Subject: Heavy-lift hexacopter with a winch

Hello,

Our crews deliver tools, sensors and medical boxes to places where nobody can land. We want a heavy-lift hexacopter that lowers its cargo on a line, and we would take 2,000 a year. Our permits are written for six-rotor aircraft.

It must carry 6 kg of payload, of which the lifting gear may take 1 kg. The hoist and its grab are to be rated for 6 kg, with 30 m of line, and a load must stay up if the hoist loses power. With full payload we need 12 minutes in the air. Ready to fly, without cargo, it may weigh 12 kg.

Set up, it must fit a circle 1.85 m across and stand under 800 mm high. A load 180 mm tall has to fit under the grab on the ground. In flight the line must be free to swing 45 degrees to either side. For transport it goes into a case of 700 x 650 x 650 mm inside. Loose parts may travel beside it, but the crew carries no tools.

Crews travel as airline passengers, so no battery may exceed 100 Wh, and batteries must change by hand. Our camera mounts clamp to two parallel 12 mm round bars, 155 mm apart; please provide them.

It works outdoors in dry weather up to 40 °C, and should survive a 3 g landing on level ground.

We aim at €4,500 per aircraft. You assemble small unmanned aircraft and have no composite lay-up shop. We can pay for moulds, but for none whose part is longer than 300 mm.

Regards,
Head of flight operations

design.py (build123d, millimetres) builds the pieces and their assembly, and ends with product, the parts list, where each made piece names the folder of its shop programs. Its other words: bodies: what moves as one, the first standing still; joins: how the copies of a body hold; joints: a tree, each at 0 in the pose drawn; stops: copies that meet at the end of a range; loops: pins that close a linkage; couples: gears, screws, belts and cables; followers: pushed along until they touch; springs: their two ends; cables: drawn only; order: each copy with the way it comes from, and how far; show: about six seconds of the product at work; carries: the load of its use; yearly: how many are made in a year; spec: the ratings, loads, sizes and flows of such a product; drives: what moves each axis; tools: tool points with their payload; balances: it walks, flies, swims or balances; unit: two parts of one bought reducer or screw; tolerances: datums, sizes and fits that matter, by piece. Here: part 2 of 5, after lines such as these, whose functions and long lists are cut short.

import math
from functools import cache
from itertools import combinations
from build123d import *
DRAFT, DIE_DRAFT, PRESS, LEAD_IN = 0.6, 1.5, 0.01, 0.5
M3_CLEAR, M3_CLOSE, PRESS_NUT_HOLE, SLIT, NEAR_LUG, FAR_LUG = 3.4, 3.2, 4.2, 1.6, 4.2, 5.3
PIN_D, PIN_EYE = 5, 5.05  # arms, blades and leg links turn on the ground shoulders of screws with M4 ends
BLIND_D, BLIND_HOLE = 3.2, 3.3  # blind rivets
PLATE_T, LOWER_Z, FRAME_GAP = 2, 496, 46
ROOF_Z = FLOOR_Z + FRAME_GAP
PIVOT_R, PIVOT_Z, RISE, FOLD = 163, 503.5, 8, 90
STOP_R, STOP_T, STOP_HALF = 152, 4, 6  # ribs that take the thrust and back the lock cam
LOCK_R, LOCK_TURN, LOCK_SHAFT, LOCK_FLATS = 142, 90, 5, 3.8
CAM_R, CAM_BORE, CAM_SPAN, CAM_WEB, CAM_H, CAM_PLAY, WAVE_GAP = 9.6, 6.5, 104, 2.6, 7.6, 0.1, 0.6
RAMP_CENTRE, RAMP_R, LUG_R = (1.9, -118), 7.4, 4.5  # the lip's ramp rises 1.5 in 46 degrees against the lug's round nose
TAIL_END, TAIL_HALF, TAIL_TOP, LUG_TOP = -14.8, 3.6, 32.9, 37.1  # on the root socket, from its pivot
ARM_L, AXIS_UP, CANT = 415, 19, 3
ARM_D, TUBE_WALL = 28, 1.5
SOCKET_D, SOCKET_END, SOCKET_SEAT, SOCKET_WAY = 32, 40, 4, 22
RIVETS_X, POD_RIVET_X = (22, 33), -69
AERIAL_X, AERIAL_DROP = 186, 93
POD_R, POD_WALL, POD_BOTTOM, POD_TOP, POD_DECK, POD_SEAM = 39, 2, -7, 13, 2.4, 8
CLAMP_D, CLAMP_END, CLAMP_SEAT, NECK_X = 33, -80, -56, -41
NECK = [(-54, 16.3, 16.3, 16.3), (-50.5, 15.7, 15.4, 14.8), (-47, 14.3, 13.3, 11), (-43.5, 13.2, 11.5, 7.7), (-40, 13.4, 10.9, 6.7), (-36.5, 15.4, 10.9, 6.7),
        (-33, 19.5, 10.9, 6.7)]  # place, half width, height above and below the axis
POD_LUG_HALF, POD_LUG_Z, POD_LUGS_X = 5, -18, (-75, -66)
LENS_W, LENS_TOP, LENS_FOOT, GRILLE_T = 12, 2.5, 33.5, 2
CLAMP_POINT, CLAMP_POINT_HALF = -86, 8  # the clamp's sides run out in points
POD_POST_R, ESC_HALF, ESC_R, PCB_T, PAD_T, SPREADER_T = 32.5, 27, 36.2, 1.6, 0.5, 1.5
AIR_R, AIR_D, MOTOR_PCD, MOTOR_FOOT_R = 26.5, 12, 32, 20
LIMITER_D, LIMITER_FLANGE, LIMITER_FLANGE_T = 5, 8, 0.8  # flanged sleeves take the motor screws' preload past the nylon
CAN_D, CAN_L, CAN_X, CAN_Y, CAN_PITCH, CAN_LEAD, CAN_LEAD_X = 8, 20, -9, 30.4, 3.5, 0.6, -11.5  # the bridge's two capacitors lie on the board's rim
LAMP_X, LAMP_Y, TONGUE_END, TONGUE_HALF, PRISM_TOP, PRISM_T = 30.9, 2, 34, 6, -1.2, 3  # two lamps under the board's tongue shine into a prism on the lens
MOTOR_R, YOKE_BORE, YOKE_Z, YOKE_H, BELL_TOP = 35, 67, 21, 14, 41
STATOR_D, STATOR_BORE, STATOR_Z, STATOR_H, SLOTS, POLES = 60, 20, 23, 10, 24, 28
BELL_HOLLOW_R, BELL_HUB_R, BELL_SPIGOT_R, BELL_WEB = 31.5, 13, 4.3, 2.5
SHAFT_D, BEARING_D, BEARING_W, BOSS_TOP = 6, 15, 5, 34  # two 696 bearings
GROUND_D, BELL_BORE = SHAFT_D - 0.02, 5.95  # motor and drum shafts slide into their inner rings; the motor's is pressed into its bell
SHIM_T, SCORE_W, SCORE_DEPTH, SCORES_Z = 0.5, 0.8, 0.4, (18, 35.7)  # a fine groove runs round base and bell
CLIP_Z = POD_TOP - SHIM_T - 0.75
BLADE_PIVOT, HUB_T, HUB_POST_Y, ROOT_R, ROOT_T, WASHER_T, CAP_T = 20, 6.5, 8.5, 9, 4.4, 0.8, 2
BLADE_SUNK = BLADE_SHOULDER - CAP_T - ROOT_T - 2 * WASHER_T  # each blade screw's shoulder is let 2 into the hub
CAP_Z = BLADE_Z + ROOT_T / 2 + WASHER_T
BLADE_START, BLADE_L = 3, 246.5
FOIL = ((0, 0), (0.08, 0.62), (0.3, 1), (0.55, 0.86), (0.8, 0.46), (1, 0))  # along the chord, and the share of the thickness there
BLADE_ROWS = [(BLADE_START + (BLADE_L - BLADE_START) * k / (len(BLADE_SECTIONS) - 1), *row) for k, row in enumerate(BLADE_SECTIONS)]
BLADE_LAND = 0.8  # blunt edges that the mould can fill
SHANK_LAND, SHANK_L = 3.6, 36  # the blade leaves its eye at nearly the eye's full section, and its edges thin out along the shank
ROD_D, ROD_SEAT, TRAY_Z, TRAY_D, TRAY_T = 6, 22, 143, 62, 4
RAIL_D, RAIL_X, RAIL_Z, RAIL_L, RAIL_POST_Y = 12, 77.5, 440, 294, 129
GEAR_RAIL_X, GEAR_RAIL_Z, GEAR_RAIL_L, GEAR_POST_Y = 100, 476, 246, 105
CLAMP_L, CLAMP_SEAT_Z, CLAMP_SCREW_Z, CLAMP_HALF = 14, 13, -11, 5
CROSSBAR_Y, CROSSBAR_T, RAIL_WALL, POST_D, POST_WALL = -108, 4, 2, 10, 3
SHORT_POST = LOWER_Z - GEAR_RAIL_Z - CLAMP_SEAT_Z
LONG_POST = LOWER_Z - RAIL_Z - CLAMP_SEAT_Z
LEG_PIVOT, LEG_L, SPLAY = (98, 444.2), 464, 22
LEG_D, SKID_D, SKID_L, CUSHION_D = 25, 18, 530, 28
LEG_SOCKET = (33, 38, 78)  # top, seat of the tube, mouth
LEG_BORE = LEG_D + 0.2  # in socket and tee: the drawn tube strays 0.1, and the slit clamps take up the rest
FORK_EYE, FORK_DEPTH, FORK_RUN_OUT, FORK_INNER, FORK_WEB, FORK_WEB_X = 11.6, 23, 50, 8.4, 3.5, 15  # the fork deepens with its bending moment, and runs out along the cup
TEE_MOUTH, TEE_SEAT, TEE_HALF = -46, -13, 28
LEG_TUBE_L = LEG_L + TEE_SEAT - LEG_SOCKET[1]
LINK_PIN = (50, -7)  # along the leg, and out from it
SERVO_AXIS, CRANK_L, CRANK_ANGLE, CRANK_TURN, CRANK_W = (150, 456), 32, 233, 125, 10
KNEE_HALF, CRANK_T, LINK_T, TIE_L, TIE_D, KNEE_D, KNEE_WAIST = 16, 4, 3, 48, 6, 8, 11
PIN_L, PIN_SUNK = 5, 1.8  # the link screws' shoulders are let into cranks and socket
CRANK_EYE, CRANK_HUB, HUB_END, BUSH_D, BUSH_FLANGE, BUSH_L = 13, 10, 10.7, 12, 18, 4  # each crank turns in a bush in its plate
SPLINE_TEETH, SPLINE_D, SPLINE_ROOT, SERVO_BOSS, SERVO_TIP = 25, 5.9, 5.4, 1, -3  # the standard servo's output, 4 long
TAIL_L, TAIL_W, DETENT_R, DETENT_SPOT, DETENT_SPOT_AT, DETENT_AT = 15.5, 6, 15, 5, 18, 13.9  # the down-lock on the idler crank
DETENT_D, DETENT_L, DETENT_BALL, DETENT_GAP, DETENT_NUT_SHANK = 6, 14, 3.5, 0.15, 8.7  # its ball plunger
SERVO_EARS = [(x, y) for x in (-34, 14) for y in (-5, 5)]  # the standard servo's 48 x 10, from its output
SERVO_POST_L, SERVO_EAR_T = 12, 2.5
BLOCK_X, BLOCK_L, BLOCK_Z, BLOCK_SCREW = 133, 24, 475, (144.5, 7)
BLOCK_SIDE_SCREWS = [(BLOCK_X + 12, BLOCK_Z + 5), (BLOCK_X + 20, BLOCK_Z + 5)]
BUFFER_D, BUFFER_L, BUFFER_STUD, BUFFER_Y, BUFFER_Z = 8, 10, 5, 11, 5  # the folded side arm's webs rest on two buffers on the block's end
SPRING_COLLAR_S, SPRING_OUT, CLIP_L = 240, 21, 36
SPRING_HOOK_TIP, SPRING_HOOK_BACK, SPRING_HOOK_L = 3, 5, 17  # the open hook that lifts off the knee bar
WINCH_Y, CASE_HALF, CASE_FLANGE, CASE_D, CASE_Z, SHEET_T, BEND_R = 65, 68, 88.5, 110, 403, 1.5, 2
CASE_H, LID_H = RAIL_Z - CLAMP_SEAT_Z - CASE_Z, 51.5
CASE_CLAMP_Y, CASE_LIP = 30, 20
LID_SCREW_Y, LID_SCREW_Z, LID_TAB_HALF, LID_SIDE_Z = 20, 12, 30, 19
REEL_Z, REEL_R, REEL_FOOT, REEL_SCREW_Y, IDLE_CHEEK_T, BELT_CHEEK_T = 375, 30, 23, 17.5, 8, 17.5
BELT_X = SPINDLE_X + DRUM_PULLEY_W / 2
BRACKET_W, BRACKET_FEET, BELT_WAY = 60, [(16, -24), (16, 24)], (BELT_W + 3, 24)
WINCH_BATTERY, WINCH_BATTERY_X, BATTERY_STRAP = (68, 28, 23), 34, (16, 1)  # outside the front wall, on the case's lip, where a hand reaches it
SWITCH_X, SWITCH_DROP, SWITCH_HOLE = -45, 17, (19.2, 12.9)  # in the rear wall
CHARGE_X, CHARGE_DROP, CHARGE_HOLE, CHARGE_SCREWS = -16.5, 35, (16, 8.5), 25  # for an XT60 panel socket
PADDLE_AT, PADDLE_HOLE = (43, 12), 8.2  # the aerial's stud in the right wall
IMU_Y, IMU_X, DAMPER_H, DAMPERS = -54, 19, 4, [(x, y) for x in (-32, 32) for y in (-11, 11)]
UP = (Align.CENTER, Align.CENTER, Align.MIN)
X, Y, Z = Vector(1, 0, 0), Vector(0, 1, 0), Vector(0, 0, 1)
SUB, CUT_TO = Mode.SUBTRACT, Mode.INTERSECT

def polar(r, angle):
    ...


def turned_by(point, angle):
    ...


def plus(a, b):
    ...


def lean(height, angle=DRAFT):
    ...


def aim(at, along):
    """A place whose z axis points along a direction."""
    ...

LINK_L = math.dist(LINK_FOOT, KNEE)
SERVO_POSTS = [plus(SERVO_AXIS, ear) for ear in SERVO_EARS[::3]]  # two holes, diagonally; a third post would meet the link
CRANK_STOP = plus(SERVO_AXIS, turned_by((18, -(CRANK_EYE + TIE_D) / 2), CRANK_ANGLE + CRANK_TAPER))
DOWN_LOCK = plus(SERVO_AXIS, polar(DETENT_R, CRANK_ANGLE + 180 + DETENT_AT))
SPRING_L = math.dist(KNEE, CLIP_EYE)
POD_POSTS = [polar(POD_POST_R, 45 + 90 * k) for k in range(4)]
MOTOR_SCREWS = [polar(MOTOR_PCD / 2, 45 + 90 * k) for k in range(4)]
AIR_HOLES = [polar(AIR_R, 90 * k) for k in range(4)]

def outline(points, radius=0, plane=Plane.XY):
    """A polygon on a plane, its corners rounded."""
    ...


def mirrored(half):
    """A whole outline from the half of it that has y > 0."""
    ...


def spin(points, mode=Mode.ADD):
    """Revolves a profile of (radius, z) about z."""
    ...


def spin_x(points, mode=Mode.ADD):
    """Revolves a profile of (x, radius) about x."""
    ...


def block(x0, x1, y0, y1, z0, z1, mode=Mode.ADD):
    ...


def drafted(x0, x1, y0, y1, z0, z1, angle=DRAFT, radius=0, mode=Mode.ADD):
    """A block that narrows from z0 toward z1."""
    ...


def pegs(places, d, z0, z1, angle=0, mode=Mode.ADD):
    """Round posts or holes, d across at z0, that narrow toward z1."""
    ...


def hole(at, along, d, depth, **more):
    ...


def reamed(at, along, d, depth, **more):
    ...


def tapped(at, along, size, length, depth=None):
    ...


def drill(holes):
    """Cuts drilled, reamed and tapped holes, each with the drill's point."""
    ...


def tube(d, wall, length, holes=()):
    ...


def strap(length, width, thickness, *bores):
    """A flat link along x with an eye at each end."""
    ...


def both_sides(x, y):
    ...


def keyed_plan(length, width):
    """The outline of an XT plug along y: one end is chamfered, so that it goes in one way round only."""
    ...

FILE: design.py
def make_puck_tray():
    with BuildPart() as tray:
        pegs([(0, 0)], TRAY_D, TRAY_T, 0, 2)
        pegs([(0, 0)], TRAY_D - 4.4, 0, TRAY_T / 2, 2, SUB)
        with BuildSketch(Plane.XY.offset(TRAY_T)) as windows:
            Circle(TRAY_D / 2 - 5)
            Circle(9, mode=SUB)
            for angle in (45, 135):
                Rectangle(TRAY_D, 7, rotation=angle, mode=SUB)
            fillet(windows.vertices(), 2.5)
        extrude(amount=-TRAY_T, mode=SUB)
        pegs([(0, 0)], 10, TRAY_T / 2, -7, 2)
        pegs([(0, 0)], ROD_D + 0.25, -7, TRAY_T / 2, DRAFT, SUB)
        drafted(-2.5, 2.5, TRAY_D / 2 - 2, TRAY_D / 2 - 0.5, TRAY_T, TRAY_T + 4, 1)  # the tab keys the puck's heading
    return tray.part


def make_puck():
    with BuildPart() as puck:
        with BuildSketch(Plane.XZ):
            with BuildLine():
                Polyline((0, 12), (0, 0), (30.5, 0), (30.5, 3))
                ThreePointArc((30.5, 3), (28.5, 5.8), (25, 7.5))
                ThreePointArc((25, 7.5), (12.7, 10.9), (0, 12))
            make_face()
        revolve(axis=Axis.Z)
        block(-2.7, 2.7, TRAY_D / 2 - 2.1, TRAY_D, 0, 8, SUB)
    return puck.part


def make_cable_sleeve():
    with BuildPart() as sleeve:
        with BuildSketch():
            with Locations((0, 2)):
                SlotOverall(12.4, 7.8, rotation=90)
            Circle(ROD_D / 2, mode=SUB)
            with Locations((0, 5.2)):
                Circle(1.7, mode=SUB)
        extrude(amount=14)
    return sleeve.part


def make_imu_bracket():
    with BuildPart() as bracket:
        drafted(-39, 39, -17, 17, 0, PLATE_T, 0, 5)
        pegs([(-IMU_X, 0), (IMU_X, 0)], 14, 0, PLATE_T, mode=SUB)
    return bracket.part


def make_unit(length, width, height):
    """The case of a bought electronic unit."""
    with BuildPart() as unit:
        drafted(-length / 2, length / 2, -width / 2, width / 2, 0, height, 0, min(3, width / 4))
        chamfer(unit.edges().group_by(Axis.Z)[-1], min(1, height / 6))
    return unit.part


# ---------------------------------------------------------------- arms
SOCKET_HOLES = ([reamed((0, SOCKET_D / 2, 0), -Y, PIN_EYE, SOCKET_D + 2)]
                + [hole((x, SOCKET_D / 2, AXIS_UP), -Y, BLIND_HOLE, SOCKET_D + 1) for x in RIVETS_X])
# The pod's rivet sets the motor's cant: the tube has a hole for each hand, and is turned over from one arm to the next
TUBE_HOLES = ([hole((0, ARM_D / 2, x - SOCKET_SEAT), -Y, BLIND_HOLE, ARM_D + 1) for x in RIVETS_X]
              + [hole((*polar(ARM_D / 2, a), ARM_L + POD_RIVET_X - SOCKET_SEAT), (*polar(-1, a), 0), BLIND_HOLE, 4) for a in (180 + CANT, -CANT)])
ARM_TUBE_L = ARM_L + CLAMP_SEAT - SOCKET_SEAT


def level(r, z):
    """A point of the frame, as the raised arm sees it."""
    return turned_by((r - PIVOT_R, z - PIVOT_Z), -RISE)


def socket_core():
    """The cored bore, and the cable way behind it."""
    seat, mouth = SOCKET_SEAT + 0.4, ARM_D / 2 - 0.25
    with BuildPart() as core:
        spin_x([(-16, 0), (-16, SOCKET_WAY / 2 - 0.6), (seat, SOCKET_WAY / 2), (seat, mouth - lean(SOCKET_END - seat, DIE_DRAFT)),
                (SOCKET_END - 1, mouth), (SOCKET_END, ARM_D / 2 + LEAD_IN), (SOCKET_END, 0)])
        extrude(outline([(-17, 7.2), (-5, 7.6), (seat - 1, 12), (-17, 12)], plane=Plane.XZ), SOCKET_WAY / 2, both=True, mode=SUB)  # leaves the tail its depth
    return Pos(0, 0, AXIS_UP) * core.part


def socket_flare():
    """Rounds the rear lip of the cable way, over which the leads bend when the arm folds"""
    with BuildPart() as flare:
        with BuildSketch():
            with BuildLine():
                Polyline((-2, 6.2), (-2, 0), (-45, 0), (-45, 11), (-6.2, 10.2))
                RadiusArc((-6.2, 10.2), (-2, 6.2), -4.5)
            make_face()
        revolve(axis=Axis.X)
    return Pos(0, 0, AXIS_UP - 4.5) * flare.part


def make_root_socket(machined=True):
    r, web = SOCKET_D / 2, 11.6
    crotch = AXIS_UP - math.sqrt(r * r - web * web)
    stop = [level(STOP_R, PIVOT_Z + h) for h in (45, (AXIS_UP + (STOP_R - PIVOT_R) * math.sin(math.radians(RISE))) / math.cos(math.radians(RISE)))]
    with BuildPart() as socket:
        with BuildSketch(Plane.YZ.offset(-12)):  # a barrel with two webs under it
            with BuildLine():
                ThreePointArc((r, AXIS_UP), (0, AXIS_UP + r), (-r, AXIS_UP))
                Polyline((-r, AXIS_UP), (-r + 0.45, -6), (-web - 0.6, -6), (-web, crotch))
                ThreePointArc((-web, crotch), (0, AXIS_UP - r), (web, crotch))
                Polyline((web, crotch), (web + 0.6, -6), (r - 0.45, -6), (r, AXIS_UP))
            make_face()
            fillet([v for v in vertices() if abs(v.Y - crotch) < 0.01], 0.8)
        extrude(amount=SOCKET_END + 12)
        with BuildSketch(Plane.XZ):
            with BuildLine():
                Polyline((SOCKET_END, 2.5), (SOCKET_END, stop[0][1]), stop[0], stop[1], polar(5, 195))
                ThreePointArc(polar(5, 195), (0, -5), polar(5, 295))
                ThreePointArc(polar(5, 295), (20, 1), (SOCKET_END, 2.5))
            make_face()
        extrude(amount=r + 1, both=True, mode=CUT_TO)
        with BuildPart(mode=Mode.ADD):  # a tail, with the lug that the lock cam hooks
            centre = level(LOCK_R + CAM_BORE, ROOF_Z - WAVE_GAP - CAM_H)[0] - LUG_R
            pegs([(centre, 0)], 2 * LUG_R, TAIL_TOP, LUG_TOP, DIE_DRAFT)
            block(TAIL_END, 0, -LUG_R, LUG_R, AXIS_UP, TAIL_TOP)
            drafted(TAIL_END, 0, -TAIL_HALF, TAIL_HALF, AXIS_UP + 4, LUG_TOP + 1, DIE_DRAFT, mode=CUT_TO)
        add(socket_core(), mode=SUB)
        add(socket_flare(), mode=SUB)
        if machined:
            with Locations(aim((SOCKET_SEAT, 0, AXIS_UP), X)):
                Cylinder(ARM_D / 2 + 0.05, SOCKET_END, align=UP, mode=SUB)
            drill(SOCKET_HOLES)
    return socket.part


def make_arm_tube():
    return tube(ARM_D, TUBE_WALL, ARM_TUBE_L, TUBE_HOLES)


def oval(x, half, above, below):
    """A section of the pod's neck, widest at the tube's axis."""
    with BuildSketch(Plane.YZ.offset(x)) as section:
        with BuildLine():
            Spline((half, 0), (0.71 * half, 0.71 * above), (0, above), (-0.71 * half, 0.71 * above), (-half, 0), tangents=((-0.02, 1), (-0.02, -1)))
            Spline((-half, 0), (-0.71 * half, -0.71 * below), (0, -below), (0.71 * half, -0.71 * below), (half, 0), tangents=((0.02, -1), (0.02, 1)))
        make_face()
    return section.sketch


def pod_way():
    """The tube's seat, and the cable way through the neck."""
    with BuildPart() as way:
        spin_x([(CLAMP_END, 0), (CLAMP_END, ARM_D / 2 + 0.5), (CLAMP_END + 0.8, ARM_D / 2), (CLAMP_SEAT, ARM_D / 2), (CLAMP_SEAT, 0)])
        loft([oval(CLAMP_SEAT, 12.5, 12.5, 12.5), oval(NECK_X - 1, 9.8, 7.8, 4.2), oval(-POD_R + 4.5, 9.4, 7.4, 3.8)], ruled=True)
    return way.part


POD_HOLES = ([hole((x, POD_LUG_HALF + 0.1, POD_LUG_Z), -Y, 3.2, 2 * POD_LUG_HALF + 1) for x in POD_LUGS_X]
             + [hole((POD_RIVET_X, 0, CLAMP_D / 2), -Z, BLIND_HOLE, 4)])


def lens_window(play, x0, x1):
    """The lens seen from outside: its upper corners are rounded."""
    with BuildPart() as window:
        with BuildSketch(Plane.YZ.offset(x0)) as pane:
            add(outline(mirrored([(POD_BOTTOM - GRILLE_T, LENS_W / 2 + play + lean(LENS_TOP - POD_BOTTOM) * (play > 0)), (LENS_TOP + play, LENS_W / 2 + play)])).rotate(Axis.Z, 90))
            fillet(pane.vertices().group_by(Axis.Y)[-1], 2 + play)
        extrude(amount=x1 - x0)
    return window.part

@cache
def make_pod(machined=True):
    inner, ceiling, r = POD_R - POD_WALL, POD_TOP - POD_DECK, CLAMP_D / 2
    with BuildPart() as pod:
        spin([(0, POD_BOTTOM), (POD_R - 0.1, POD_BOTTOM), (POD_R, 0), (POD_R - 0.15, POD_SEAM), (POD_R - 0.55, POD_SEAM),
              (POD_R - 0.6, POD_SEAM + 2.4), (POD_R - 1, POD_SEAM + 2.4), (POD_R - 1.05, POD_TOP - 1), (POD_R - 2, POD_TOP), (0, POD_TOP)])
        spin_x([(CLAMP_END, 0), (CLAMP_END, r), (CLAMP_SEAT + 2, r), (CLAMP_SEAT + 2, 0)])
        loft([oval(*row) for row in NECK])
        with BuildPart(mode=Mode.ADD):
            spin_x([(CLAMP_END, ARM_D / 2 + 0.5), (CLAMP_END, r), (CLAMP_POINT, r - 0.2), (CLAMP_POINT, ARM_D / 2 + 0.7)])
            extrude(outline(mirrored([(CLAMP_END, CLAMP_POINT_HALF), (CLAMP_POINT, 1)]), plane=Plane.XZ), r, both=True, mode=CUT_TO)
        block(CLAMP_END, POD_LUGS_X[1] + 3.6, -r, r, POD_LUG_Z, POD_LUG_Z + 3, SUB)  # room for the screw heads
        with BuildPart(mode=Mode.ADD):  # clamp lugs
            lug = [(CLAMP_END, -10), (CLAMP_END, POD_LUG_Z - 3.6), (POD_LUGS_X[1] + 3.6, POD_LUG_Z - 3.6), (CLAMP_SEAT + 1.5, -14), (CLAMP_SEAT + 1.5, -10)]
            extrude(outline(lug, plane=Plane.XZ), POD_LUG_HALF + 1, both=True)
            half = POD_LUG_HALF - 0.03 + lean(-POD_LUG_Z - 10)
            drafted(CLAMP_END - 5, 0, -half, half, -10, -30, mode=CUT_TO)
        drafted(CLAMP_END - 1, CLAMP_SEAT - 1, -SLIT / 2 - 0.1, SLIT / 2 + 0.1, POD_LUG_Z - 4.5, -12, mode=SUB)
        spin([(0, POD_BOTTOM), (inner, POD_BOTTOM), (inner - 0.4, ceiling - 1), (inner - 1.4, ceiling), (0, ceiling)], SUB)
        add(pod_way(), mode=SUB)
        pegs(POD_POSTS, 5.2, ceiling, PCB_T, 1)  # bosses for the speed controller, tied to the wall
        with BuildSketch(Plane.XY.offset(ceiling + 0.5)):
            with PolarLocations(POD_POST_R + 3.4, 4, 45):
                Rectangle(3.4, 1.8)
        extrude(amount=PCB_T + 0.5 - ceiling, taper=DRAFT)
        pegs(POD_POSTS, 1.75, PCB_T, ceiling + 0.5, mode=SUB)
        pegs(MOTOR_SCREWS, LIMITER_D - 0.05, ceiling, POD_TOP, mode=SUB)
        pegs([polar(MOTOR_FOOT_R + 1.3, 45 + 90 * k) for k in range(4)], 2.4, POD_TOP, POD_TOP + 1.2, 10)  # they centre the motor's foot
        pegs(AIR_HOLES + [(0, 0)], AIR_D + 1, ceiling - 1, POD_TOP, mode=SUB)
        add(lens_window(0.05, inner - 2, POD_R + 1), mode=SUB)
        drill(POD_HOLES if machined else [])
    return pod.part


def make_pod_lens():
    """It wraps under the pod's rim. Its prism stands under the lamps, and the 45 degree face turns their light out through the window."""
    flange = POD_R - POD_WALL - 1.1
    with BuildPart() as lens:
        add(lens_window(0, flange, POD_R))
        block(LENS_FOOT, flange, -LENS_W / 2, LENS_W / 2, POD_BOTTOM - GRILLE_T, POD_BOTTOM)
        spin([(0, POD_BOTTOM - GRILLE_T), (POD_R - 1.3, POD_BOTTOM - GRILLE_T), (POD_R - 0.1, POD_BOTTOM - 0.8), (POD_R - 0.1, POD_TOP), (0, POD_TOP)], CUT_TO)
        block(flange - 1.3, flange, -LENS_W / 2 - 1, LENS_W / 2 + 1, POD_BOTTOM, LENS_TOP + 1.5)
        with BuildPart(mode=Mode.ADD):
            half, tip, low = 2 * LAMP_Y + 0.3, LAMP_X - (PRISM_T - 0.8) / 2, PRISM_TOP - PRISM_T
            extrude(outline([(-half, low), (half, low), (half, PRISM_TOP), (-half, PRISM_TOP)], plane=Plane.YZ.offset(flange - 0.5)), flange - 0.5 - tip, dir=-X, taper=DRAFT)
            extrude(outline([(flange, low - 1), (tip + PRISM_T + 0.2, low - 1), (tip, PRISM_TOP - 0.8), (tip, 0), (flange, 0)], plane=Plane.XZ), LENS_W, both=True, mode=CUT_TO)
    return lens.part


GRILLE_SEAT = POD_BOTTOM + 1


def make_grille():
    low, lip = POD_BOTTOM - GRILLE_T, POD_R - POD_WALL - 0.15
    with BuildPart() as grille:
        spin([(0, low), (POD_R - 1.3, low), (POD_R - 0.1, low + 1.2), (POD_R - 0.1, POD_BOTTOM), (lip, POD_BOTTOM), (lip - 0.1, POD_BOTTOM + 1.5),
              (lip - 1.3, POD_BOTTOM + 1.5), (lip - 1.4, POD_BOTTOM), (0, POD_BOTTOM)])
        block(30, POD_R, -LENS_W / 2 - 1.5, LENS_W / 2 + 1.5, POD_BOTTOM, 0, SUB)
        block(LENS_FOOT - 0.1, POD_R, -LENS_W / 2 - 0.1, LENS_W / 2 + 0.1, low, 0, SUB)
        pegs(POD_POSTS, 7.4, POD_BOTTOM, -PAD_T - SPREADER_T, 1)
        pegs(POD_POSTS, 4.7, low, GRILLE_SEAT, 1, SUB)
        pegs(POD_POSTS, 2.5, GRILLE_SEAT, 0, 1, SUB)
        with BuildSketch(Plane.XY.offset(low)):
            with PolarLocations(0, 32):
                Polygon((16, -0.8), (27.5, -1.7), (27.5, 1.7), (16, 0.8), align=None)
            with PolarLocations(0, 12):
                Polygon((5.5, -0.7), (14, -1.9), (14, 1.9), (5.5, 0.7), align=None)
        extrude(amount=GRILLE_T, mode=SUB)
    return grille.part


def esc_plate(thickness, bore):
    """The shape that thermal pad and heat spreader share; air passes its four flats"""
    with BuildPart() as plate:
        with BuildSketch():
            Rectangle(2 * ESC_HALF, 2 * ESC_HALF)
            Circle(ESC_R, mode=CUT_TO)
        extrude(amount=thickness)
        pegs(POD_POSTS, bore, 0, thickness, mode=SUB)
    return plate.part


def make_speed_controller():
    """Air passes its two flats; the tongue carries the lamps"""
    with BuildPart() as board:
        with BuildSketch():
            add(outline(mirrored([(-ESC_HALF, POD_R), (ESC_HALF, POD_R), (ESC_HALF, TONGUE_HALF), (TONGUE_END, TONGUE_HALF)]), 1))
            Circle(ESC_R, mode=CUT_TO)
        extrude(amount=PCB_T)
        pegs(POD_POSTS, 2.4, 0, PCB_T, mode=SUB)
        pegs([(CAN_LEAD_X, side * CAN_Y + lead * CAN_PITCH / 2) for side in (1, -1) for lead in (1, -1)], CAN_LEAD + 0.2, 0, PCB_T, mode=SUB)
    return board.part


def make_link_capacitor():
    """It lies on z = 0, its leads bent down through the board. The pair bears 9 A of ripple, against the bridge's 6 A at its rated 12 A."""
    with BuildPart() as can:
        with Locations(aim((CAN_X, 0, CAN_D / 2), X)):
            Cylinder(CAN_D / 2, CAN_L, align=UP)
        fillet(can.edges().filter_by(GeomType.CIRCLE), 0.5)
        for y in (CAN_PITCH / 2, -CAN_PITCH / 2):
            with BuildLine() as lead:
                FilletPolyline((CAN_LEAD_X, y, -PCB_T - 1), (CAN_LEAD_X, y, CAN_D / 2), (CAN_X + 1, y, CAN_D / 2), radius=1)
            with BuildSketch(Plane(lead.line @ 0, z_dir=Z)):
                Circle(CAN_LEAD / 2)
            sweep(path=lead.line)
    return can.part


def make_heat_spreader():
    return esc_plate(SPREADER_T, 2.6)


BASE_HOLES = [tapped((x, y, POD_TOP), Z, 3, 8.5) for x, y in MOTOR_SCREWS]


def score(z):
    spin([(MOTOR_R - SCORE_DEPTH, z), (MOTOR_R, z), (MOTOR_R, z + SCORE_W), (MOTOR_R - SCORE_DEPTH, z + SCORE_W)], SUB)


def make_motor_base(milled=True):
    """A dish on a foot, with the boss that carries the stator and both bearings."""
    seat, boss, foot, dish, rim = (BEARING_D - PRESS) / 2, STATOR_BORE / 2 - 0.02, POD_TOP + 5, POD_TOP + 3, YOKE_Z - 0.6
    with BuildPart() as base:
        spin([(seat + 0.3, POD_TOP), (MOTOR_FOOT_R, POD_TOP), (MOTOR_FOOT_R, dish), (MOTOR_R - 0.8, dish), (MOTOR_R, dish + 0.8), (MOTOR_R, rim), (boss + 2, rim),
              (boss + 2, STATOR_Z), (boss, STATOR_Z), (boss, BOSS_TOP - 0.4), (boss - 0.4, BOSS_TOP), (seat + 0.3, BOSS_TOP), (seat, BOSS_TOP - 0.3),
              (seat, BOSS_TOP - BEARING_W), (seat - 1, BOSS_TOP - BEARING_W), (seat - 1, POD_TOP + BEARING_W), (seat, POD_TOP + BEARING_W), (seat, POD_TOP + 0.3)])
        if milled:
            spin([(boss + 2, foot), (MOTOR_R - 1.5, foot), (MOTOR_R - 1.5, rim), (boss + 2, rim)], SUB)
            pegs(AIR_HOLES, AIR_D, POD_TOP, rim, mode=SUB)
            drill(BASE_HOLES)
            score(SCORES_Z[0])
    return base.part


def make_stator():
    """Laminated, with a coil on each tooth"""
    with BuildPart() as stator:
        with BuildSketch():
            Circle(STATOR_D / 2)
            Circle(STATOR_BORE / 2, mode=SUB)
            with PolarLocations(STATOR_D / 2, SLOTS, 180 / SLOTS):
                Rectangle(24, 1, mode=SUB)
        extrude(amount=STATOR_H)
        with BuildSketch(Plane.XY.offset(-2)):
            with PolarLocations(0, SLOTS):
                Polygon((19, -1.7), (28, -2.8), (28, 2.8), (19, 1.7), align=None)
        extrude(amount=STATOR_H + 4)
    return stator.part


def make_magnets():
    with BuildPart() as magnets:
        with BuildSketch():
            Circle(YOKE_BORE / 2 - 0.05)
            Circle(STATOR_D / 2 + 0.5, mode=SUB)
            with PolarLocations(STATOR_D / 2 + 1, POLES):
                Rectangle(3.6, 1, mode=SUB)
        extrude(amount=STATOR_H)
    return magnets.part


def make_rotor_yoke():
    bore, top = YOKE_BORE / 2, YOKE_Z + YOKE_H
    with BuildPart() as yoke:
        spin([(bore, YOKE_Z), (MOTOR_R - 0.3, YOKE_Z), (MOTOR_R, YOKE_Z + 0.3), (MOTOR_R, top - 0.3), (MOTOR_R - 0.3, top), (bore + 0.3, top), (bore, top - 0.3)])
    return yoke.part


BELL_HOLES = [tapped((0, side * HUB_POST_Y, BELL_TOP), -Z, 3, 7, 8.5) for side in (-1, 1)]


def make_rotor_bell(milled=True):
    """The slanted spokes between its slots are the fan that draws air through pod and motor."""
    bore, spigot, joint, low = BELL_BORE / 2, YOKE_BORE / 2 - 0.02, YOKE_Z + YOKE_H, STATOR_Z + STATOR_H + 0.1
    with BuildPart() as bell:
        spin([(bore, low), (spigot - 0.3, low), (spigot, low + 0.3), (spigot, joint), (MOTOR_R, joint), (MOTOR_R, joint + 2),
              (MOTOR_R - 1.5, BELL_TOP - 1.5), (MOTOR_R - 4, BELL_TOP), (bore, BELL_TOP)])
        if milled:
            spin([(0, low), (BELL_HOLLOW_R, low), (BELL_HOLLOW_R, BELL_TOP - BELL_WEB), (BELL_HUB_R, BELL_TOP - BELL_WEB), (BELL_HUB_R, joint),
                  (BELL_SPIGOT_R, joint), (BELL_SPIGOT_R, BOSS_TOP), (0, BOSS_TOP)], SUB)
            with BuildSketch(Plane.XY.offset(BELL_TOP)):
                with PolarLocations(22.5, 10):
                    SlotOverall(15, 7, rotation=25)
            extrude(amount=-3, mode=SUB)
            drill(BELL_HOLES)
            score(SCORES_Z[1])
    return bell.part


def make_motor_shaft():
    r, low, top = GROUND_D / 2, CLIP_Z - 1.5, BELL_TOP + 3
    with BuildPart() as shaft:
        spin([(0, low), (r - 0.3, low), (r, low + 0.3), (r, CLIP_Z), (2.5, CLIP_Z), (2.5, CLIP_Z + 0.75), (r, CLIP_Z + 0.75), (r, top - 0.4), (r - 0.4, top), (0, top)])
    return shaft.part


HUB_POSTS = [(0, -HUB_POST_Y), (0, HUB_POST_Y)]
BLADE_PIVOTS = [(BLADE_PIVOT, 0), (-BLADE_PIVOT, 0)]
HUB_HOLES = [tapped((x, y, HUB_T - BLADE_SUNK), -Z, 4, HUB_T - BLADE_SUNK + 1.5, HUB_T - BLADE_SUNK + 3) for x, y in BLADE_PIVOTS]


def hub_plan():
    with BuildSketch() as plan:
        SlotCenterToCenter(2 * BLADE_PIVOT, 15)
        SlotCenterToCenter(2 * HUB_POST_Y, 9, rotation=90)
        fillet([v for v in plan.vertices() if abs(v.X) < 6 and abs(v.Y) < 8], 0.9)
    return plan.sketch


def make_blade_hub():
    with BuildPart() as hub:
        with BuildSketch():
            SlotCenterToCenter(2 * BLADE_PIVOT, 15)
            Circle(HUB_POST_Y + 4.5)
            fillet([v for v in vertices() if 8 < abs(v.X) < 12], 5)
        extrude(amount=HUB_T)
        pegs(HUB_POSTS, 7.5, HUB_T, CAP_Z - BELL_TOP)
        pegs(HUB_POSTS, M3_CLEAR, 0, CAP_Z - BELL_TOP, mode=SUB)
        pegs([(0, 0)], SHAFT_D + 0.1, 0, HUB_T, mode=SUB)
        pegs(BLADE_PIVOTS, PIN_D, HUB_T - BLADE_SUNK, HUB_T, mode=SUB)
        drill(HUB_HOLES)
    return hub.part


CAP_HOLES = [reamed((x, y, CAP_T), -Z, PIN_EYE, CAP_T + 1.5) for x, y in BLADE_PIVOTS]


def make_blade_cap(machined=True):
    """Reamed at close positions for the blade screws' shoulders, whose other ends sit in the hub, so that they carry the blades' pull in double shear."""
    with BuildPart() as cap:
        extrude(hub_plan(), CAP_T, dir=Z)
        pegs(HUB_POSTS, M3_CLEAR, 0, CAP_T, mode=SUB)
        pegs([(0, 0), (-10.5, 0), (10.5, 0)], 7, 0, CAP_T, mode=SUB)
        drill(CAP_HOLES if machined else [])
    return cap.part


def mean_line(span, lead, trail, angle, thickness, camber):
    """An arc over the chord, hung so that it passes through the blade's axis."""
    chord, slope = lead - trail, math.tan(math.radians(angle))

    def arch(u):
        return 4 * u * (1 - u) * chord * camber / 100

    return [Vector(span, lead - chord * u, slope * (lead - chord * u) + arch(u) - arch(lead / chord)) for u, share in FOIL]


def aerofoil(span, lead, trail, angle, thickness, camber):
    """Thickest three tenths behind the leading edge, and hollow underneath."""
    middle = mean_line(span, lead, trail, angle, thickness, camber)
    land = BLADE_LAND + (SHANK_LAND - BLADE_LAND) * max(0, 1 - (span - BLADE_START) / SHANK_L)
    top, bottom = ([p + side * Z * (land + share * (thickness - land)) / 2 for p, (u, share) in zip(middle, FOIL)] for side in (1, -1))
    along = [math.sqrt(u) for u, share in FOIL]
    return Face(Wire([Edge.make_spline(top, parameters=along), Edge.make_line(top[-1], bottom[-1]),
                      Edge.make_spline(bottom[::-1], parameters=[1 - u for u in along[::-1]]), Edge.make_line(bottom[0], top[0])]))


@cache
def make_left_blade():
    """For a rotor that turns anticlockwise, seen from above."""
    with BuildPart() as blade:
        loft([aerofoil(*row) for row in BLADE_ROWS])
        Cylinder(ROOT_R, ROOT_T)
        Cylinder(PIN_D / 2 + 0.08, ROOT_T, mode=SUB)
    return blade.part


def make_right_blade():
    with BuildPart() as blade:
        add(mirror(make_left_blade(), Plane.XZ, mode=Mode.PRIVATE))
    return blade.part


def split_ring(bore, wall, reach):
    """The section of a slit collar, with its lugs toward -x; the thicker one takes the screw's thread."""
    with BuildSketch() as section:
        Circle(bore / 2 + wall)
        with Locations((0, NEAR_LUG)):
            Rectangle(reach, NEAR_LUG + FAR_LUG, align=Align.MAX)
    return section.sketch


def bore_and_slit(bore, reach, length):
    """Bores and slits a moulded collar that stands on z = 0; the bore is drafted from both ends."""
    mouth = bore / 2 + lean(length / 2)
    spin([(0, 0), (mouth, 0), (bore / 2, length / 2), (mouth, length), (0, length)], SUB)
    drafted(-reach - 2, 0, -SLIT / 2 - 0.1, SLIT / 2 + 0.1, 0, length, mode=SUB)


AERIAL_SCREW = (-ARM_D / 2 - 6, NEAR_LUG, 5)
HOLDER_HOLES = [reamed((0, 0, 24), -Z, ARM_D, 26), hole(AERIAL_SCREW, -Y, 1.75, 11), hole(AERIAL_SCREW, -Y, 2.4, 3.8)]


def make_aerial_holder(machined=True):
    """Drawn along the arm's tube: z points to the hub, and the blade hangs toward -y."""
    with BuildPart() as holder:
        extrude(split_ring(ARM_D, 2.5, 23), 24, dir=Z, taper=DRAFT)
        drafted(-6, 6, 24 - AERIAL_DROP, -ARM_D / 2, 0, 17, 1, 2)
        drafted(-5.6, 5.6, -AERIAL_DROP, 27 - AERIAL_DROP, 0, 16.6, 1, 2)  # the tip steps in
        with BuildPart(mode=Mode.ADD):
            with BuildSketch(Plane.YZ):
                with BuildLine():
                    Polyline((-52, 16.8), (-52, 16), (-15, 16), (-15, 23.5), (-20, 23.5))
                    ThreePointArc((-20, 23.5), (-33, 18.9), (-52, 16.8))
                make_face()
            extrude(amount=6, both=True)
            drafted(-5.5, 5.5, -60, 0, 15, 25, 1, mode=CUT_TO)
            drafted(-3.7, 3.7, -60, 0, 25, 15, 1, mode=SUB)
        drafted(-4.2, 4.2, -AERIAL_DROP + 1.8, -ARM_D / 2 - 3, 0, 15, 1, 1, SUB)
        bore_and_slit(ARM_D - 0.8, 23, 24)
        drill(HOLDER_HOLES if machined else [])
    return holder.part


def make_aerial():
    with BuildPart() as aerial:
        drafted(-4.1, 4.1, -AERIAL_DROP + 1.9, -ARM_D / 2 - 9, 0, 14.95, 1, 1)
    return aerial.part


# ---------------------------------------------------------------- rails and landing gear
def make_payload_rail():
    return tube(RAIL_D, RAIL_WALL, RAIL_L)


def make_gear_rail():
    return tube(RAIL_D, RAIL_WALL, GEAR_RAIL_L)


def make_long_post():
    return tube(POST_D, POST_WALL, LONG_POST)


def make_short_post():
    return tube(POST_D, POST_WALL, SHORT_POST)


CLAMP_SEAT_HOLE = [tapped((0, CLAMP_SEAT_Z, 0), -Y, 3, 8, 9.5)]
CLAMP_CROSS_HOLES = [tapped((CLAMP_HALF, CLAMP_SCREW_Z, 0), -X, 2.5, 2 * CLAMP_HALF + 1, 2 * CLAMP_HALF + 2),
                     hole((CLAMP_HALF, CLAMP_SCREW_Z, 0), -X, 2.8, CLAMP_HALF - 0.6)]


def clamp_section():
    with BuildSketch() as section:
        Circle(RAIL_D / 2 + 2.2)
        add(outline([(-CLAMP_HALF, CLAMP_SCREW_Z - 3.5), (CLAMP_HALF, CLAMP_SCREW_Z - 3.5), (CLAMP_HALF, CLAMP_SEAT_Z), (-CLAMP_HALF, CLAMP_SEAT_Z)], 0.8))
        Circle(RAIL_D / 2, mode=SUB)
    return section.sketch


def make_rail_clamp():
    with BuildPart() as clamp:
        extrude(clamp_section(), CLAMP_L / 2, both=True)
        block(-SLIT / 2, SLIT / 2, CLAMP_SCREW_Z - 4, 0, -CLAMP_L, CLAMP_L, SUB)
        drill(CLAMP_SEAT_HOLE + CLAMP_CROSS_HOLES)
    return clamp.part


def make_crossbar():
    with BuildPart() as bar:
        with BuildSketch():
            SlotCenterToCenter(2 * RAIL_X, 12)
            with GridLocations(48, 0, 3, 1):
                SlotOverall(36, 4, mode=SUB)
        extrude(amount=CROSSBAR_T)
        pegs([(-RAIL_X, 0), (RAIL_X, 0)], 4, 0, CROSSBAR_T, mode=SUB)
    return bar.part


def end_cap(bore, d, length, depth, waist):
    """A rubber cup that is pushed on to a tube; it stands on its closed end."""
    r = d / 2
    with BuildPart() as cap:
        spin([(0, 0), (r - 3, 0), (r, 3), (r, waist), (r - 0.8, waist + 0.8), (r - 1, length - 1), (r - 1.8, length), (bore / 2, length),
              (bore / 2, length - depth), (0, length - depth)])
    return cap.part


def make_rail_cap():
    return end_cap(RAIL_D - 0.6, 18, 13, 10, 7)


def make_skid_cushion():
    return end_cap(SKID_D - 0.8, CUSHION_D, 26, 21, 16)


def make_retract_plate():
    """Each screw stands two diameters or more from the edge."""
    shape = [(90, 487), (170.5, 487), (170.5, 450.5), (136, 438), (126, 440), (117, 444.5), (109, 444.5), (102, 436), (90, 439)]
    with BuildPart() as plate:
        extrude(outline(shape, 3.5), PLATE_T, dir=Z)
        pegs([LEG_PIVOT, CRANK_STOP, *BLOCK_SIDE_SCREWS, *SERVO_POSTS], M3_CLOSE, 0, PLATE_T, mode=SUB)
        pegs([(GEAR_RAIL_X, GEAR_RAIL_Z)], RAIL_D + 0.05, 0, PLATE_T, mode=SUB)
        pegs([SERVO_AXIS], BUSH_D, 0, PLATE_T, mode=SUB)
        pegs([DOWN_LOCK], DETENT_NUT_SHANK - 0.08, 0, PLATE_T, mode=SUB)
        pegs([(117, 476), (130, 474)], 8, 0, PLATE_T, mode=SUB)
    return plate.part


BUFFER_SEATS = [(BLOCK_L, side * BUFFER_Y, BUFFER_Z) for side in (1, -1)]
BLOCK_HOLES = ([tapped((x - BLOCK_X, side * TIE_L / 2, z - BLOCK_Z), -side * Y, 3, 7.5) for side in (1, -1) for x, z in BLOCK_SIDE_SCREWS]
               + [tapped(seat, -X, 3, BUFFER_STUD + 1) for seat in BUFFER_SEATS]
               + [hole((BLOCK_SCREW[0] - BLOCK_X, side * BLOCK_SCREW[1], 0), Z, M3_CLEAR, LOWER_Z - BLOCK_Z + 1) for side in (1, -1)])


def block_section():
    half = [(0, TIE_L / 2), (10, TIE_L / 2), (10, 11), (LOWER_Z - BLOCK_Z, 11)]
    with BuildSketch(Plane.YZ) as section:
        add(outline([(y, z) for z, y in mirrored(half)], 0.8))
        with Locations((0, (LOWER_Z - BLOCK_Z) / 2)):
            RectangleRounded(6, 15, 2, mode=SUB)
    return section.sketch


def make_retract_block():
    with BuildPart() as piece:
        extrude(block_section(), BLOCK_L, dir=X)
        drill(BLOCK_HOLES)
    return piece.part


def rod_holes(length, size=3, thread=8):
    return [tapped((0, 0, length), -Z, size, thread), tapped((0, 0, 0), Z, size, thread)]


def tapped_rod(d, length, holes):
    with BuildPart() as rod:
        Cylinder(d / 2, length, align=UP)
        chamfer(rod.edges().filter_by(GeomType.CIRCLE), 0.3)
        drill(holes)
    return rod.part


def make_leg_axle():
    """The leg's axle."""
    return tapped_rod(TIE_D, TIE_L, rod_holes(TIE_L))


KNEE_HOLES = rod_holes(2 * KNEE_HALF, 4, 7)


def make_knee_bar():
    """Its waist takes the spring's hook, and clears the raised leg."""
    with BuildPart() as bar:
        add(tapped_rod(KNEE_D, 2 * KNEE_HALF, KNEE_HOLES))
        spin([(r / 2, KNEE_HALF + side * KNEE_WAIST / 2) for r, side in ((TIE_D, -1), (KNEE_D, -1), (KNEE_D, 1), (TIE_D, 1))], SUB)
    return bar.part


def spline(play=0.0):
    flanks = ((SPLINE_D, 0), (SPLINE_ROOT, 0.5))
    return outline([polar(d / 2 + play, 360 * (k + share) / SPLINE_TEETH) for k in range(SPLINE_TEETH) for d, share in flanks])


def crank_plan(*ends):
    """The eye, and arms that taper from it to round ends, each given by its place along x and its width."""
    with BuildSketch() as plan:
        Circle(CRANK_EYE / 2)
        for x, width in ends:
            normal = math.degrees(math.acos((CRANK_EYE - width) / 2 / x))
            add(outline(mirrored([polar(CRANK_EYE / 2, normal), plus((x, 0), polar(width / 2, normal))])))
            with Locations((x, 0)):
                Circle(width / 2)
    return plan.sketch


BUSH_FACE = TIE_L / 2 - 1 - KNEE_HALF  # from the crank's inner face
SPLINE_SEAT = TIE_L / 2 + PLATE_T + SERVO_TIP - KNEE_HALF
DETENT_SPOTS = [polar(DETENT_R, 180 + side * DETENT_SPOT_AT) for side in (1, -1)]


def plain_crank(*tail):
    """z = 0 is its inner face; its hub turns in the plate's bush, which takes the landing load."""
    with BuildPart() as piece:
        extrude(crank_plan((CRANK_L, CRANK_W), *tail), CRANK_T, dir=Z)
        pegs([(0, 0)], CRANK_EYE, CRANK_T, BUSH_FACE - 0.05)
        pegs([(0, 0)], CRANK_HUB - 0.06, CRANK_T, HUB_END)
        pegs([(CRANK_L, 0)], 4.2, 0, CRANK_T, mode=SUB)
        pegs([(CRANK_L, 0)], PIN_D, CRANK_T - PIN_SUNK, CRANK_T, mode=SUB)
    return piece.part


def make_servo_crank():
    with BuildPart() as piece:
        add(plain_crank())
        pegs([(0, 0)], 3.2, 0, HUB_END, mode=SUB)
        extrude(Pos(0, 0, SPLINE_SEAT) * spline(0.02), HUB_END, dir=Z, mode=SUB)
    return piece.part


def make_idler_crank():
    """Down, a plunger's ball bears with 20 N on a 45 degree spot at its tail, and presses the knee on its stops with 0.3 N m:
    nearly twice what spring and hanging leg pull it off with. The other spot lifts the ball as the leg comes down"""
    with BuildPart() as piece:
        add(plain_crank((-TAIL_L, TAIL_W)))
        with Locations(*[aim((x, y, CRANK_T), -Z) for x, y in DETENT_SPOTS]):
            Cone(DETENT_SPOT / 2, 0, DETENT_SPOT / 2, align=UP, mode=SUB)
    return piece.part


def make_crank_bush():
    with BuildPart() as bush:
        spin([(CRANK_HUB / 2, -1), (BUSH_FLANGE / 2, -1), (BUSH_FLANGE / 2, 0), (BUSH_D / 2 + PRESS, 0), (BUSH_D / 2 + PRESS, BUSH_L - 1.1), (CRANK_HUB / 2, BUSH_L - 1.1)])
    return bush.part


LINK_HOLES = [reamed((x, 0, LINK_T), -Z, PIN_EYE, LINK_T + 1.5) for x in (0, LINK_L)]


def make_retract_link(machined=True):
    with BuildPart() as link:
        add(strap(LINK_L, CRANK_W, LINK_T))
        drill(LINK_HOLES if machined else [])
        with BuildSketch():
            with Locations((LINK_L / 2, 0)):
                SlotOverall(LINK_L - 14, 3)
        extrude(amount=LINK_T, mode=SUB)
    return link.part


PAD_HALF, LEG_LUG = KNEE_HALF + CRANK_T, (LEG_SOCKET[2] - 5, 5.5, -20)
LEG_SOCKET_HOLES = [reamed((0, TIE_L / 2, 0), -Y, TIE_D + 0.05, TIE_L + 2), tapped(LEG_LUG, -Y, 3, 12, 13.5), hole(LEG_LUG, -Y, M3_CLEAR, LEG_LUG[1])]
PAD_HOLES = [tapped((LINK_PIN[0], side * (PAD_HALF - PIN_SUNK), LINK_PIN[1]), -side * Y, 4, 11, 13) for side in (1, -1)]


def cored(x0, x1, d):
    """A tapered core along x for a bore that is machined to d; x1 is its mouth."""
    with BuildPart() as core:
        spin_x([(x0, 0), (x0, d / 2 - 0.25 - lean(abs(x1 - x0), DIE_DRAFT)), (x1 - math.copysign(1, x1 - x0), d / 2 - 0.25), (x1, d / 2 + LEAD_IN), (x1, 0)])
    return core.part

def pad_core(side):
    """The pilot of a link screw's hole, which is cast."""
    with BuildPart() as core:
        with Locations(aim((LINK_PIN[0], side * (PAD_HALF - 7), LINK_PIN[1]), side * Y)):
            Cone(1.2, 1.2 + lean(30, DIE_DRAFT), 30, align=UP)
    return core.part


FORK_HALF_WIDTH = TIE_L / 2 - 0.15


def fork_plan(z):
    """Both tines at a height, each face leaning in by the draft; the crotch and the bends are rounded."""
    inset = lean(abs(z), DIE_DRAFT)
    edge, cheek, inner, crotch = FORK_HALF_WIDTH - inset, 14.6 - inset, FORK_INNER + inset, LEG_SOCKET[0] + inset
    eye = FORK_HALF_WIDTH - 5.8 + inset
    with BuildSketch(Plane.XY.offset(z)) as plan:
        add(outline(mirrored([(FORK_RUN_OUT + 1, cheek), (25, cheek), (10, edge), (-8, edge), (-8, eye), (8, eye), (23, inner), (crotch, inner)])))
        fillet([v for v in plan.vertices() if 20 < v.X < FORK_RUN_OUT], 6)
    return plan.sketch


def make_leg_socket(machined=True):
    """Drawn along the leg: x runs down it from the pivot, z points outward."""
    top, seat, mouth = LEG_SOCKET
    r, edge = LEG_D / 2 + 2.5, FORK_HALF_WIDTH
    with BuildPart() as socket:
        for side in (1, -1):
            loft([fork_plan(0), fork_plan(side * (FORK_DEPTH / 2 + 1))], ruled=True)
        with BuildSketch(Plane.XZ) as flank:
            with BuildLine():
                Polyline(polar(FORK_EYE / 2, 100), (top, FORK_DEPTH / 2), (seat, FORK_DEPTH / 2), (FORK_RUN_OUT, 2), (FORK_RUN_OUT, -2), (seat, -FORK_DEPTH / 2),
                         (top, -FORK_DEPTH / 2), polar(FORK_EYE / 2, -100))
                ThreePointArc(polar(FORK_EYE / 2, -100), (-FORK_EYE / 2, 0), polar(FORK_EYE / 2, 100))
            make_face()
        extrude(flank.sketch, edge + 1, both=True, mode=CUT_TO)
        extrude(outline(mirrored([(FORK_WEB_X, 16), (25, 11), (top + 1, 11)])), FORK_WEB / 2, both=True, taper=3)  # a web ties the tines together
        spin_x([(top, 0), (top + 0.4, r - 1.5), (top + 2, r), (mouth - 10, r), (mouth - 9.5, r + 1.5), (mouth, r + 1.5), (mouth, 0)])
        drafted(LINK_PIN[0] - 5, LINK_PIN[0] + 5, -PAD_HALF - 1, PAD_HALF + 1, 0, LINK_PIN[1] - 4.5, DIE_DRAFT)
        if machined:
            for side in (1, -1):
                block(LINK_PIN[0] - 6, LINK_PIN[0] + 6, side * PAD_HALF, side * edge, -13, 1, SUB)
                with Locations(aim((LINK_PIN[0], side * PAD_HALF, LINK_PIN[1]), -side * Y)):
                    Cylinder(PIN_D / 2, PIN_SUNK, align=UP, mode=SUB)
        half = LEG_LUG[1] - 0.07 + lean(-LEG_LUG[2] - 10, DIE_DRAFT)
        drafted(mouth - 10, mouth, -half, half, -10, LEG_LUG[2] - 4, DIE_DRAFT)
        drafted(mouth - 20, mouth + 2, -1.2, 1.2, LEG_LUG[2] - 4.5, -9, DIE_DRAFT, mode=SUB)
        add([cored(seat + 0.4, mouth, LEG_BORE), pad_core(1), pad_core(-1)], mode=SUB)
        if machined:
            with Locations(aim((seat, 0, 0), X)):
                Cylinder(LEG_BORE / 2, mouth, align=UP, mode=SUB)
            drill(LEG_SOCKET_HOLES + PAD_HOLES)
    return socket.part


TEE_LUG = (TEE_MOUTH + 5, -5.5, 19)
TEE_HOLES = [tapped(TEE_LUG, Y, 3, 12, 13.5), hole(TEE_LUG, Y, M3_CLEAR, -TEE_LUG[1])]


def skid_core(side):
    return Rot(0, 0, 90 * side) * cored(0, TEE_HALF, SKID_D)


def make_skid_tee(machined=True):
    r, sleeve = LEG_D / 2 + 2, SKID_D / 2 + 2.5
    with BuildPart() as tee:
        spin_x([(TEE_MOUTH, 0), (TEE_MOUTH, r + 0.8), (TEE_MOUTH + 10, r + 0.8), (TEE_MOUTH + 10.5, r), (TEE_SEAT, r), (0, sleeve - 1), (0, 0)])
        Cylinder(sleeve, 2 * TEE_HALF, rotation=(90, 0, 0))
        half = -TEE_LUG[1] - 0.07 + lean(TEE_LUG[2] - 10, DIE_DRAFT)
        drafted(TEE_MOUTH, TEE_MOUTH + 10, -half, half, 10, TEE_LUG[2] + 4, DIE_DRAFT)
        drafted(TEE_MOUTH - 2, TEE_MOUTH + 20, -1.2, 1.2, TEE_LUG[2] + 4.5, 9, DIE_DRAFT, mode=SUB)
        add([cored(TEE_SEAT - 0.4, TEE_MOUTH, LEG_BORE), skid_core(1), skid_core(-1)], mode=SUB)
        if machined:
            with Locations(aim((TEE_SEAT, 0, 0), -X)):
                Cylinder(LEG_BORE / 2, -TEE_MOUTH, align=UP, mode=SUB)
            Cylinder(SKID_D / 2 + 0.05, 2 * TEE_HALF, rotation=(90, 0, 0), mode=SUB)
            drill(TEE_HOLES)
    return tee.part


def make_leg_tube():
    return tube(LEG_D, TUBE_WALL, LEG_TUBE_L)


def make_skid_tube():
    return tube(SKID_D, TUBE_WALL, SKID_L)


COLLAR_SCREW, COLLAR_EAR = (-LEG_D / 2 - 6, NEAR_LUG, 4), (SPRING_OUT, -1.5, 4)
COLLAR_HOLES = [hole(COLLAR_SCREW, -Y, 1.75, 11), hole(COLLAR_SCREW, -Y, 2.4, 3.8), hole(COLLAR_EAR, -Y, 1.75, 7.5)]


def make_spring_collar(machined=True):
    """Drawn along the leg's tube, with x outward."""
    with BuildPart() as collar:
        extrude(split_ring(LEG_D, 2.5, 21.5), 8, dir=Z, taper=DRAFT)
        drafted(LEG_D / 2, SPRING_OUT + 4, COLLAR_EAR[1] - 4.5, COLLAR_EAR[1], 0, 8)
        bore_and_slit(LEG_D, 21.5, 8)
        drill(COLLAR_HOLES if machined else [])
    return collar.part


def make_spring_clip():
    with BuildPart() as clip:
        extrude(outline(mirrored([(-4, 3.5), (8, 3.5), (12, 5.6), (CLIP_L - 7, 5.6), (CLIP_L + 1.5, 2.2)]), 2), 3, dir=Z)
        with BuildSketch():
            with Locations((CLIP_L / 2 + 2, 0)):
                SlotOverall(CLIP_L - 20, 5.6)
        extrude(amount=3, mode=SUB)
        pegs([(0, 0)], 2.4, 0, 3, mode=SUB)
        pegs([(CLIP_L - 2, 0)], 2, 0, 3, mode=SUB)
    return clip.part


def make_leg_spring():
    """Along z from the knee bar: a wire tail, the coil, and the hook in the clip. It helps the servo to lift the leg; down, it pulls on the crank
    with 0.12 N m, against the down-lock's 0.3. Two fingers lift its open hook off the knee bar, and it comes away with the leg."""
    start, end, wire = 84, SPRING_L - 10, 0.45
    bend = TIE_D / 2 + wire
    turns = [(3.5 if k % 2 else 2.9, start + (end - start) * k / 60) for k in range(61)]
    with BuildPart() as spring:
        with BuildLine(Plane.XZ) as tail:
            FilletPolyline((0, start - 12), (0, SPRING_HOOK_L), (-bend, SPRING_HOOK_BACK), (-bend, 0), radius=bend)
            ThreePointArc((-bend, 0), (0, -bend), (bend, 0))
            Line((bend, 0), (bend, SPRING_HOOK_TIP))
        with BuildSketch(Plane.XY.offset(start - 12)):
            Circle(wire)
        sweep(path=tail.wire())
        spin([(0, start - 12), (1.4, start - 12), (1.4, start - 5), (wire, start - 5), (wire, start - 1), *turns, (wire, end + 1), (wire, SPRING_L - 4.4), (0, SPRING_L - 4.4)])
        with Locations((0, 0, SPRING_L - 1.3)):
            Torus(3.3, wire * 0.9, rotation=(0, 90, 0))
    return spring.part


def make_servo_case():
    """A standard 40.5 x 20.5 x 36.5 case; z = 0 is the plate, z points away from it, and the output is at the origin."""
    with BuildPart() as case:
        drafted(-30.25, 10.25, -10.25, 10.25, 3, 39.5, 0, 2)
        drafted(-37.25, 17.25, -9, 9, SERVO_POST_L, SERVO_POST_L + SERVO_EAR_T, 0, 2)
        for z in (19, 22, 25, 28):  # cooling grooves of the middle section
            with BuildSketch(Plane.XY.offset(z)):
                with Locations((-10, 0)):
                    Rectangle(42, 22)
                    RectangleRounded(39, 19, 2, mode=SUB)
            extrude(amount=1.4, mode=SUB)
        pegs([(0, 0)], 13, SERVO_BOSS, 3)
        pegs(SERVO_EARS, 4.2, SERVO_POST_L, SERVO_POST_L + SERVO_EAR_T, mode=SUB)
        pegs([(0, 0)], SPLINE_D + 0.05, SERVO_BOSS, 9, mode=SUB)
    return case.part


def make_servo_output():
    with BuildPart() as shaft:
        pegs([(0, 0)], SPLINE_D, SERVO_BOSS, 8.95)
        extrude(Pos(0, 0, SERVO_TIP) * spline(), SERVO_BOSS - SERVO_TIP, dir=Z)
        pegs([(0, 0)], 3, SERVO_TIP, SERVO_TIP + 7, mode=SUB)
    return shaft.part


def make_clamp_lever(hub=12, reach=19):
    """A lever on an M3 x 11 stud; the origin is under its head."""
    with BuildPart() as lever:
        pegs([(0, 0)], 3, 0, -11)
        spin([(0, 0), (2.6, 0), (2.6, hub - 7), (4.5, hub - 5), (4.5, hub), (2.5, hub), (2.5, hub - 2), (0, hub - 2)])
        extrude(outline(mirrored([(3, 2), (reach, 1.2)]), 0.8, Plane.XY.offset(hub - 4.5)), 4, dir=Z)
    return lever.part


# ---------------------------------------------------------------- winch
def folded(points, depth, plane):
    """Sheet along a path of right-angled bends."""
    with BuildPart() as sheet:
        with BuildSketch(plane):
            with BuildLine():
                path = FilletPolyline(*points, radius=BEND_R + SHEET_T / 2)
            trace(path.edges(), SHEET_T)
        extrude(amount=depth / 2, both=True)
    return sheet.part


CASE_SCREWS = both_sides(RAIL_X, CASE_CLAMP_Y)
CHEEK_SCREWS = [(x, side * REEL_SCREW_Y) for x in (-(TIE_L + IDLE_CHEEK_T) / 2, (TIE_L + BELT_CHEEK_T) / 2) for side in (-1, 1)]
LIP_HOLES = [(x, -(CASE_D + CASE_LIP) / 2) for x in range(-54, 55, 18)]
LID_SCREWS = both_sides(CASE_HALF, LID_SCREW_Y)


def make_winch_case():
    half = [(CASE_FLANGE, CASE_H - SHEET_T / 2), (CASE_HALF - SHEET_T / 2, CASE_H - SHEET_T / 2), (CASE_HALF - SHEET_T / 2, SHEET_T / 2)]
    with BuildPart() as case:
        add(folded(half + [(-x, z) for x, z in reversed(half)], CASE_D, Plane.XZ))
        block(-CASE_HALF + 5, CASE_HALF - 5, -CASE_D / 2 - CASE_LIP, -CASE_D / 2, 0, SHEET_T)
        pegs(CASE_SCREWS, M3_CLEAR, CASE_H - SHEET_T, CASE_H, mode=SUB)
        pegs(CHEEK_SCREWS + BRACKET_FEET, M3_CLEAR, 0, SHEET_T, mode=SUB)
        pegs(LIP_HOLES, 8, 0, SHEET_T, mode=SUB)
        with Locations((BELT_X, 0)):
            Box(*BELT_WAY, SHEET_T, align=UP, mode=SUB)
        drill([hole((x, y, LID_SCREW_Z), X * -x, M3_CLEAR, SHEET_T) for x, y in LID_SCREWS] + [hole((CASE_HALF, *PADDLE_AT), -X, PADDLE_HOLE, SHEET_T)])
    return case.part


LID_HALF, LID_DROP = CASE_HALF - SHEET_T - 0.1, LID_H - SHEET_T - 0.5
LID_RELIEF = BEND_R + 2 * SHEET_T  # each bend stops so far short of the corner


def lid_wall(front):
    """Half of a wall, as (along it, down from the top's underside)."""
    if front:
        return [(LID_HALF - LID_RELIEF, BEND_R + SHEET_T), (LID_HALF, BEND_R + SHEET_T), (LID_HALF, LID_DROP - BEND_R), (LID_HALF - BEND_R, LID_DROP)]
    end, low = CASE_D / 2 - SHEET_T - 0.2, LID_H - LID_SIDE_Z
    return [(CASE_D / 2 - LID_RELIEF, BEND_R + SHEET_T), (end, BEND_R + SHEET_T), (end, low), (LID_TAB_HALF, low), (LID_TAB_HALF, LID_H - LID_SCREW_Z + 7)]


def make_winch_lid():
    """A box, open below; its side walls stand inside the case's, and hold the press nuts."""
    with BuildPart() as lid:
        for front, plane, half in ((True, Plane.YZ, CASE_D / 2), (False, Plane.XZ, LID_HALF)):
            wall, edge = lid_wall(front), half - SHEET_T / 2
            add(folded([(-edge, -wall[0][1]), (-edge, SHEET_T / 2), (edge, SHEET_T / 2), (edge, -wall[0][1])], 2 * wall[0][0], plane))
            face = [(s, -down) for s, down in wall] + [(-s, -down) for s, down in reversed(wall)]
            for side in (1, -1):
                extrude(outline(face, plane=(Plane.XZ if front else Plane.YZ).offset(side * edge)), SHEET_T / 2, both=True)
        with Locations((SWITCH_X, CASE_D / 2, -SWITCH_DROP)):
            Box(SWITCH_HOLE[0], 3 * SHEET_T, SWITCH_HOLE[1], mode=SUB)
        with Locations((CHARGE_X, -CASE_D / 2, -CHARGE_DROP)):
            Box(CHARGE_HOLE[0], 3 * SHEET_T, CHARGE_HOLE[1], mode=SUB)
        with Locations(*[(WINCH_BATTERY_X, -CASE_D / 2, side * (WINCH_BATTERY[1] + BATTERY_STRAP[1] + 0.4) / 2 - CHARGE_DROP) for side in (1, -1)]):  # for the battery's strap
            Box(BATTERY_STRAP[0] + 1, 3 * SHEET_T, BATTERY_STRAP[1] + 0.4, mode=SUB)
        drill([hole((CHARGE_X + side * CHARGE_SCREWS / 2, -CASE_D / 2, -CHARGE_DROP), Y, 2.7, SHEET_T) for side in (1, -1)])
        drill([hole((math.copysign(LID_HALF, x), y, LID_SCREW_Z - LID_H), X * -x, PRESS_NUT_HOLE, SHEET_T) for x, y in LID_SCREWS])
    return lid.part


def make_battery_strap():
    """Once round the battery, then through the slots and round the strip of wall between them; z = 0 is the wall's outside."""
    width, t = BATTERY_STRAP
    half, depth = WINCH_BATTERY[1] / 2, WINCH_BATTERY[2]
    with BuildPart() as band:
        block(-width / 2, width / 2, -half - t, half + t, -SHEET_T - t, depth + 2 * t)
        block(-width, width, -half, half, t, depth + t, SUB)
        block(-width, width, -half, half, -SHEET_T, 0, SUB)
    return band.part


def make_battery_plug():
    """On the battery's lead; z = 0 is the wall's outside."""
    with BuildPart() as plug:
        extrude(Pos(0, 0, -7.4) * Rot(0, 0, 90) * keyed_plan(13.8, 6.5), 7.9, dir=Z)
        extrude(Pos(0, 0, 0.5) * Rot(0, 0, 90) * keyed_plan(15.6, 8.1), 10, dir=Z)
        pegs([(-3.6, 0), (3.6, 0)], 3.5, -7.4, 0, mode=SUB)
    return plug.part
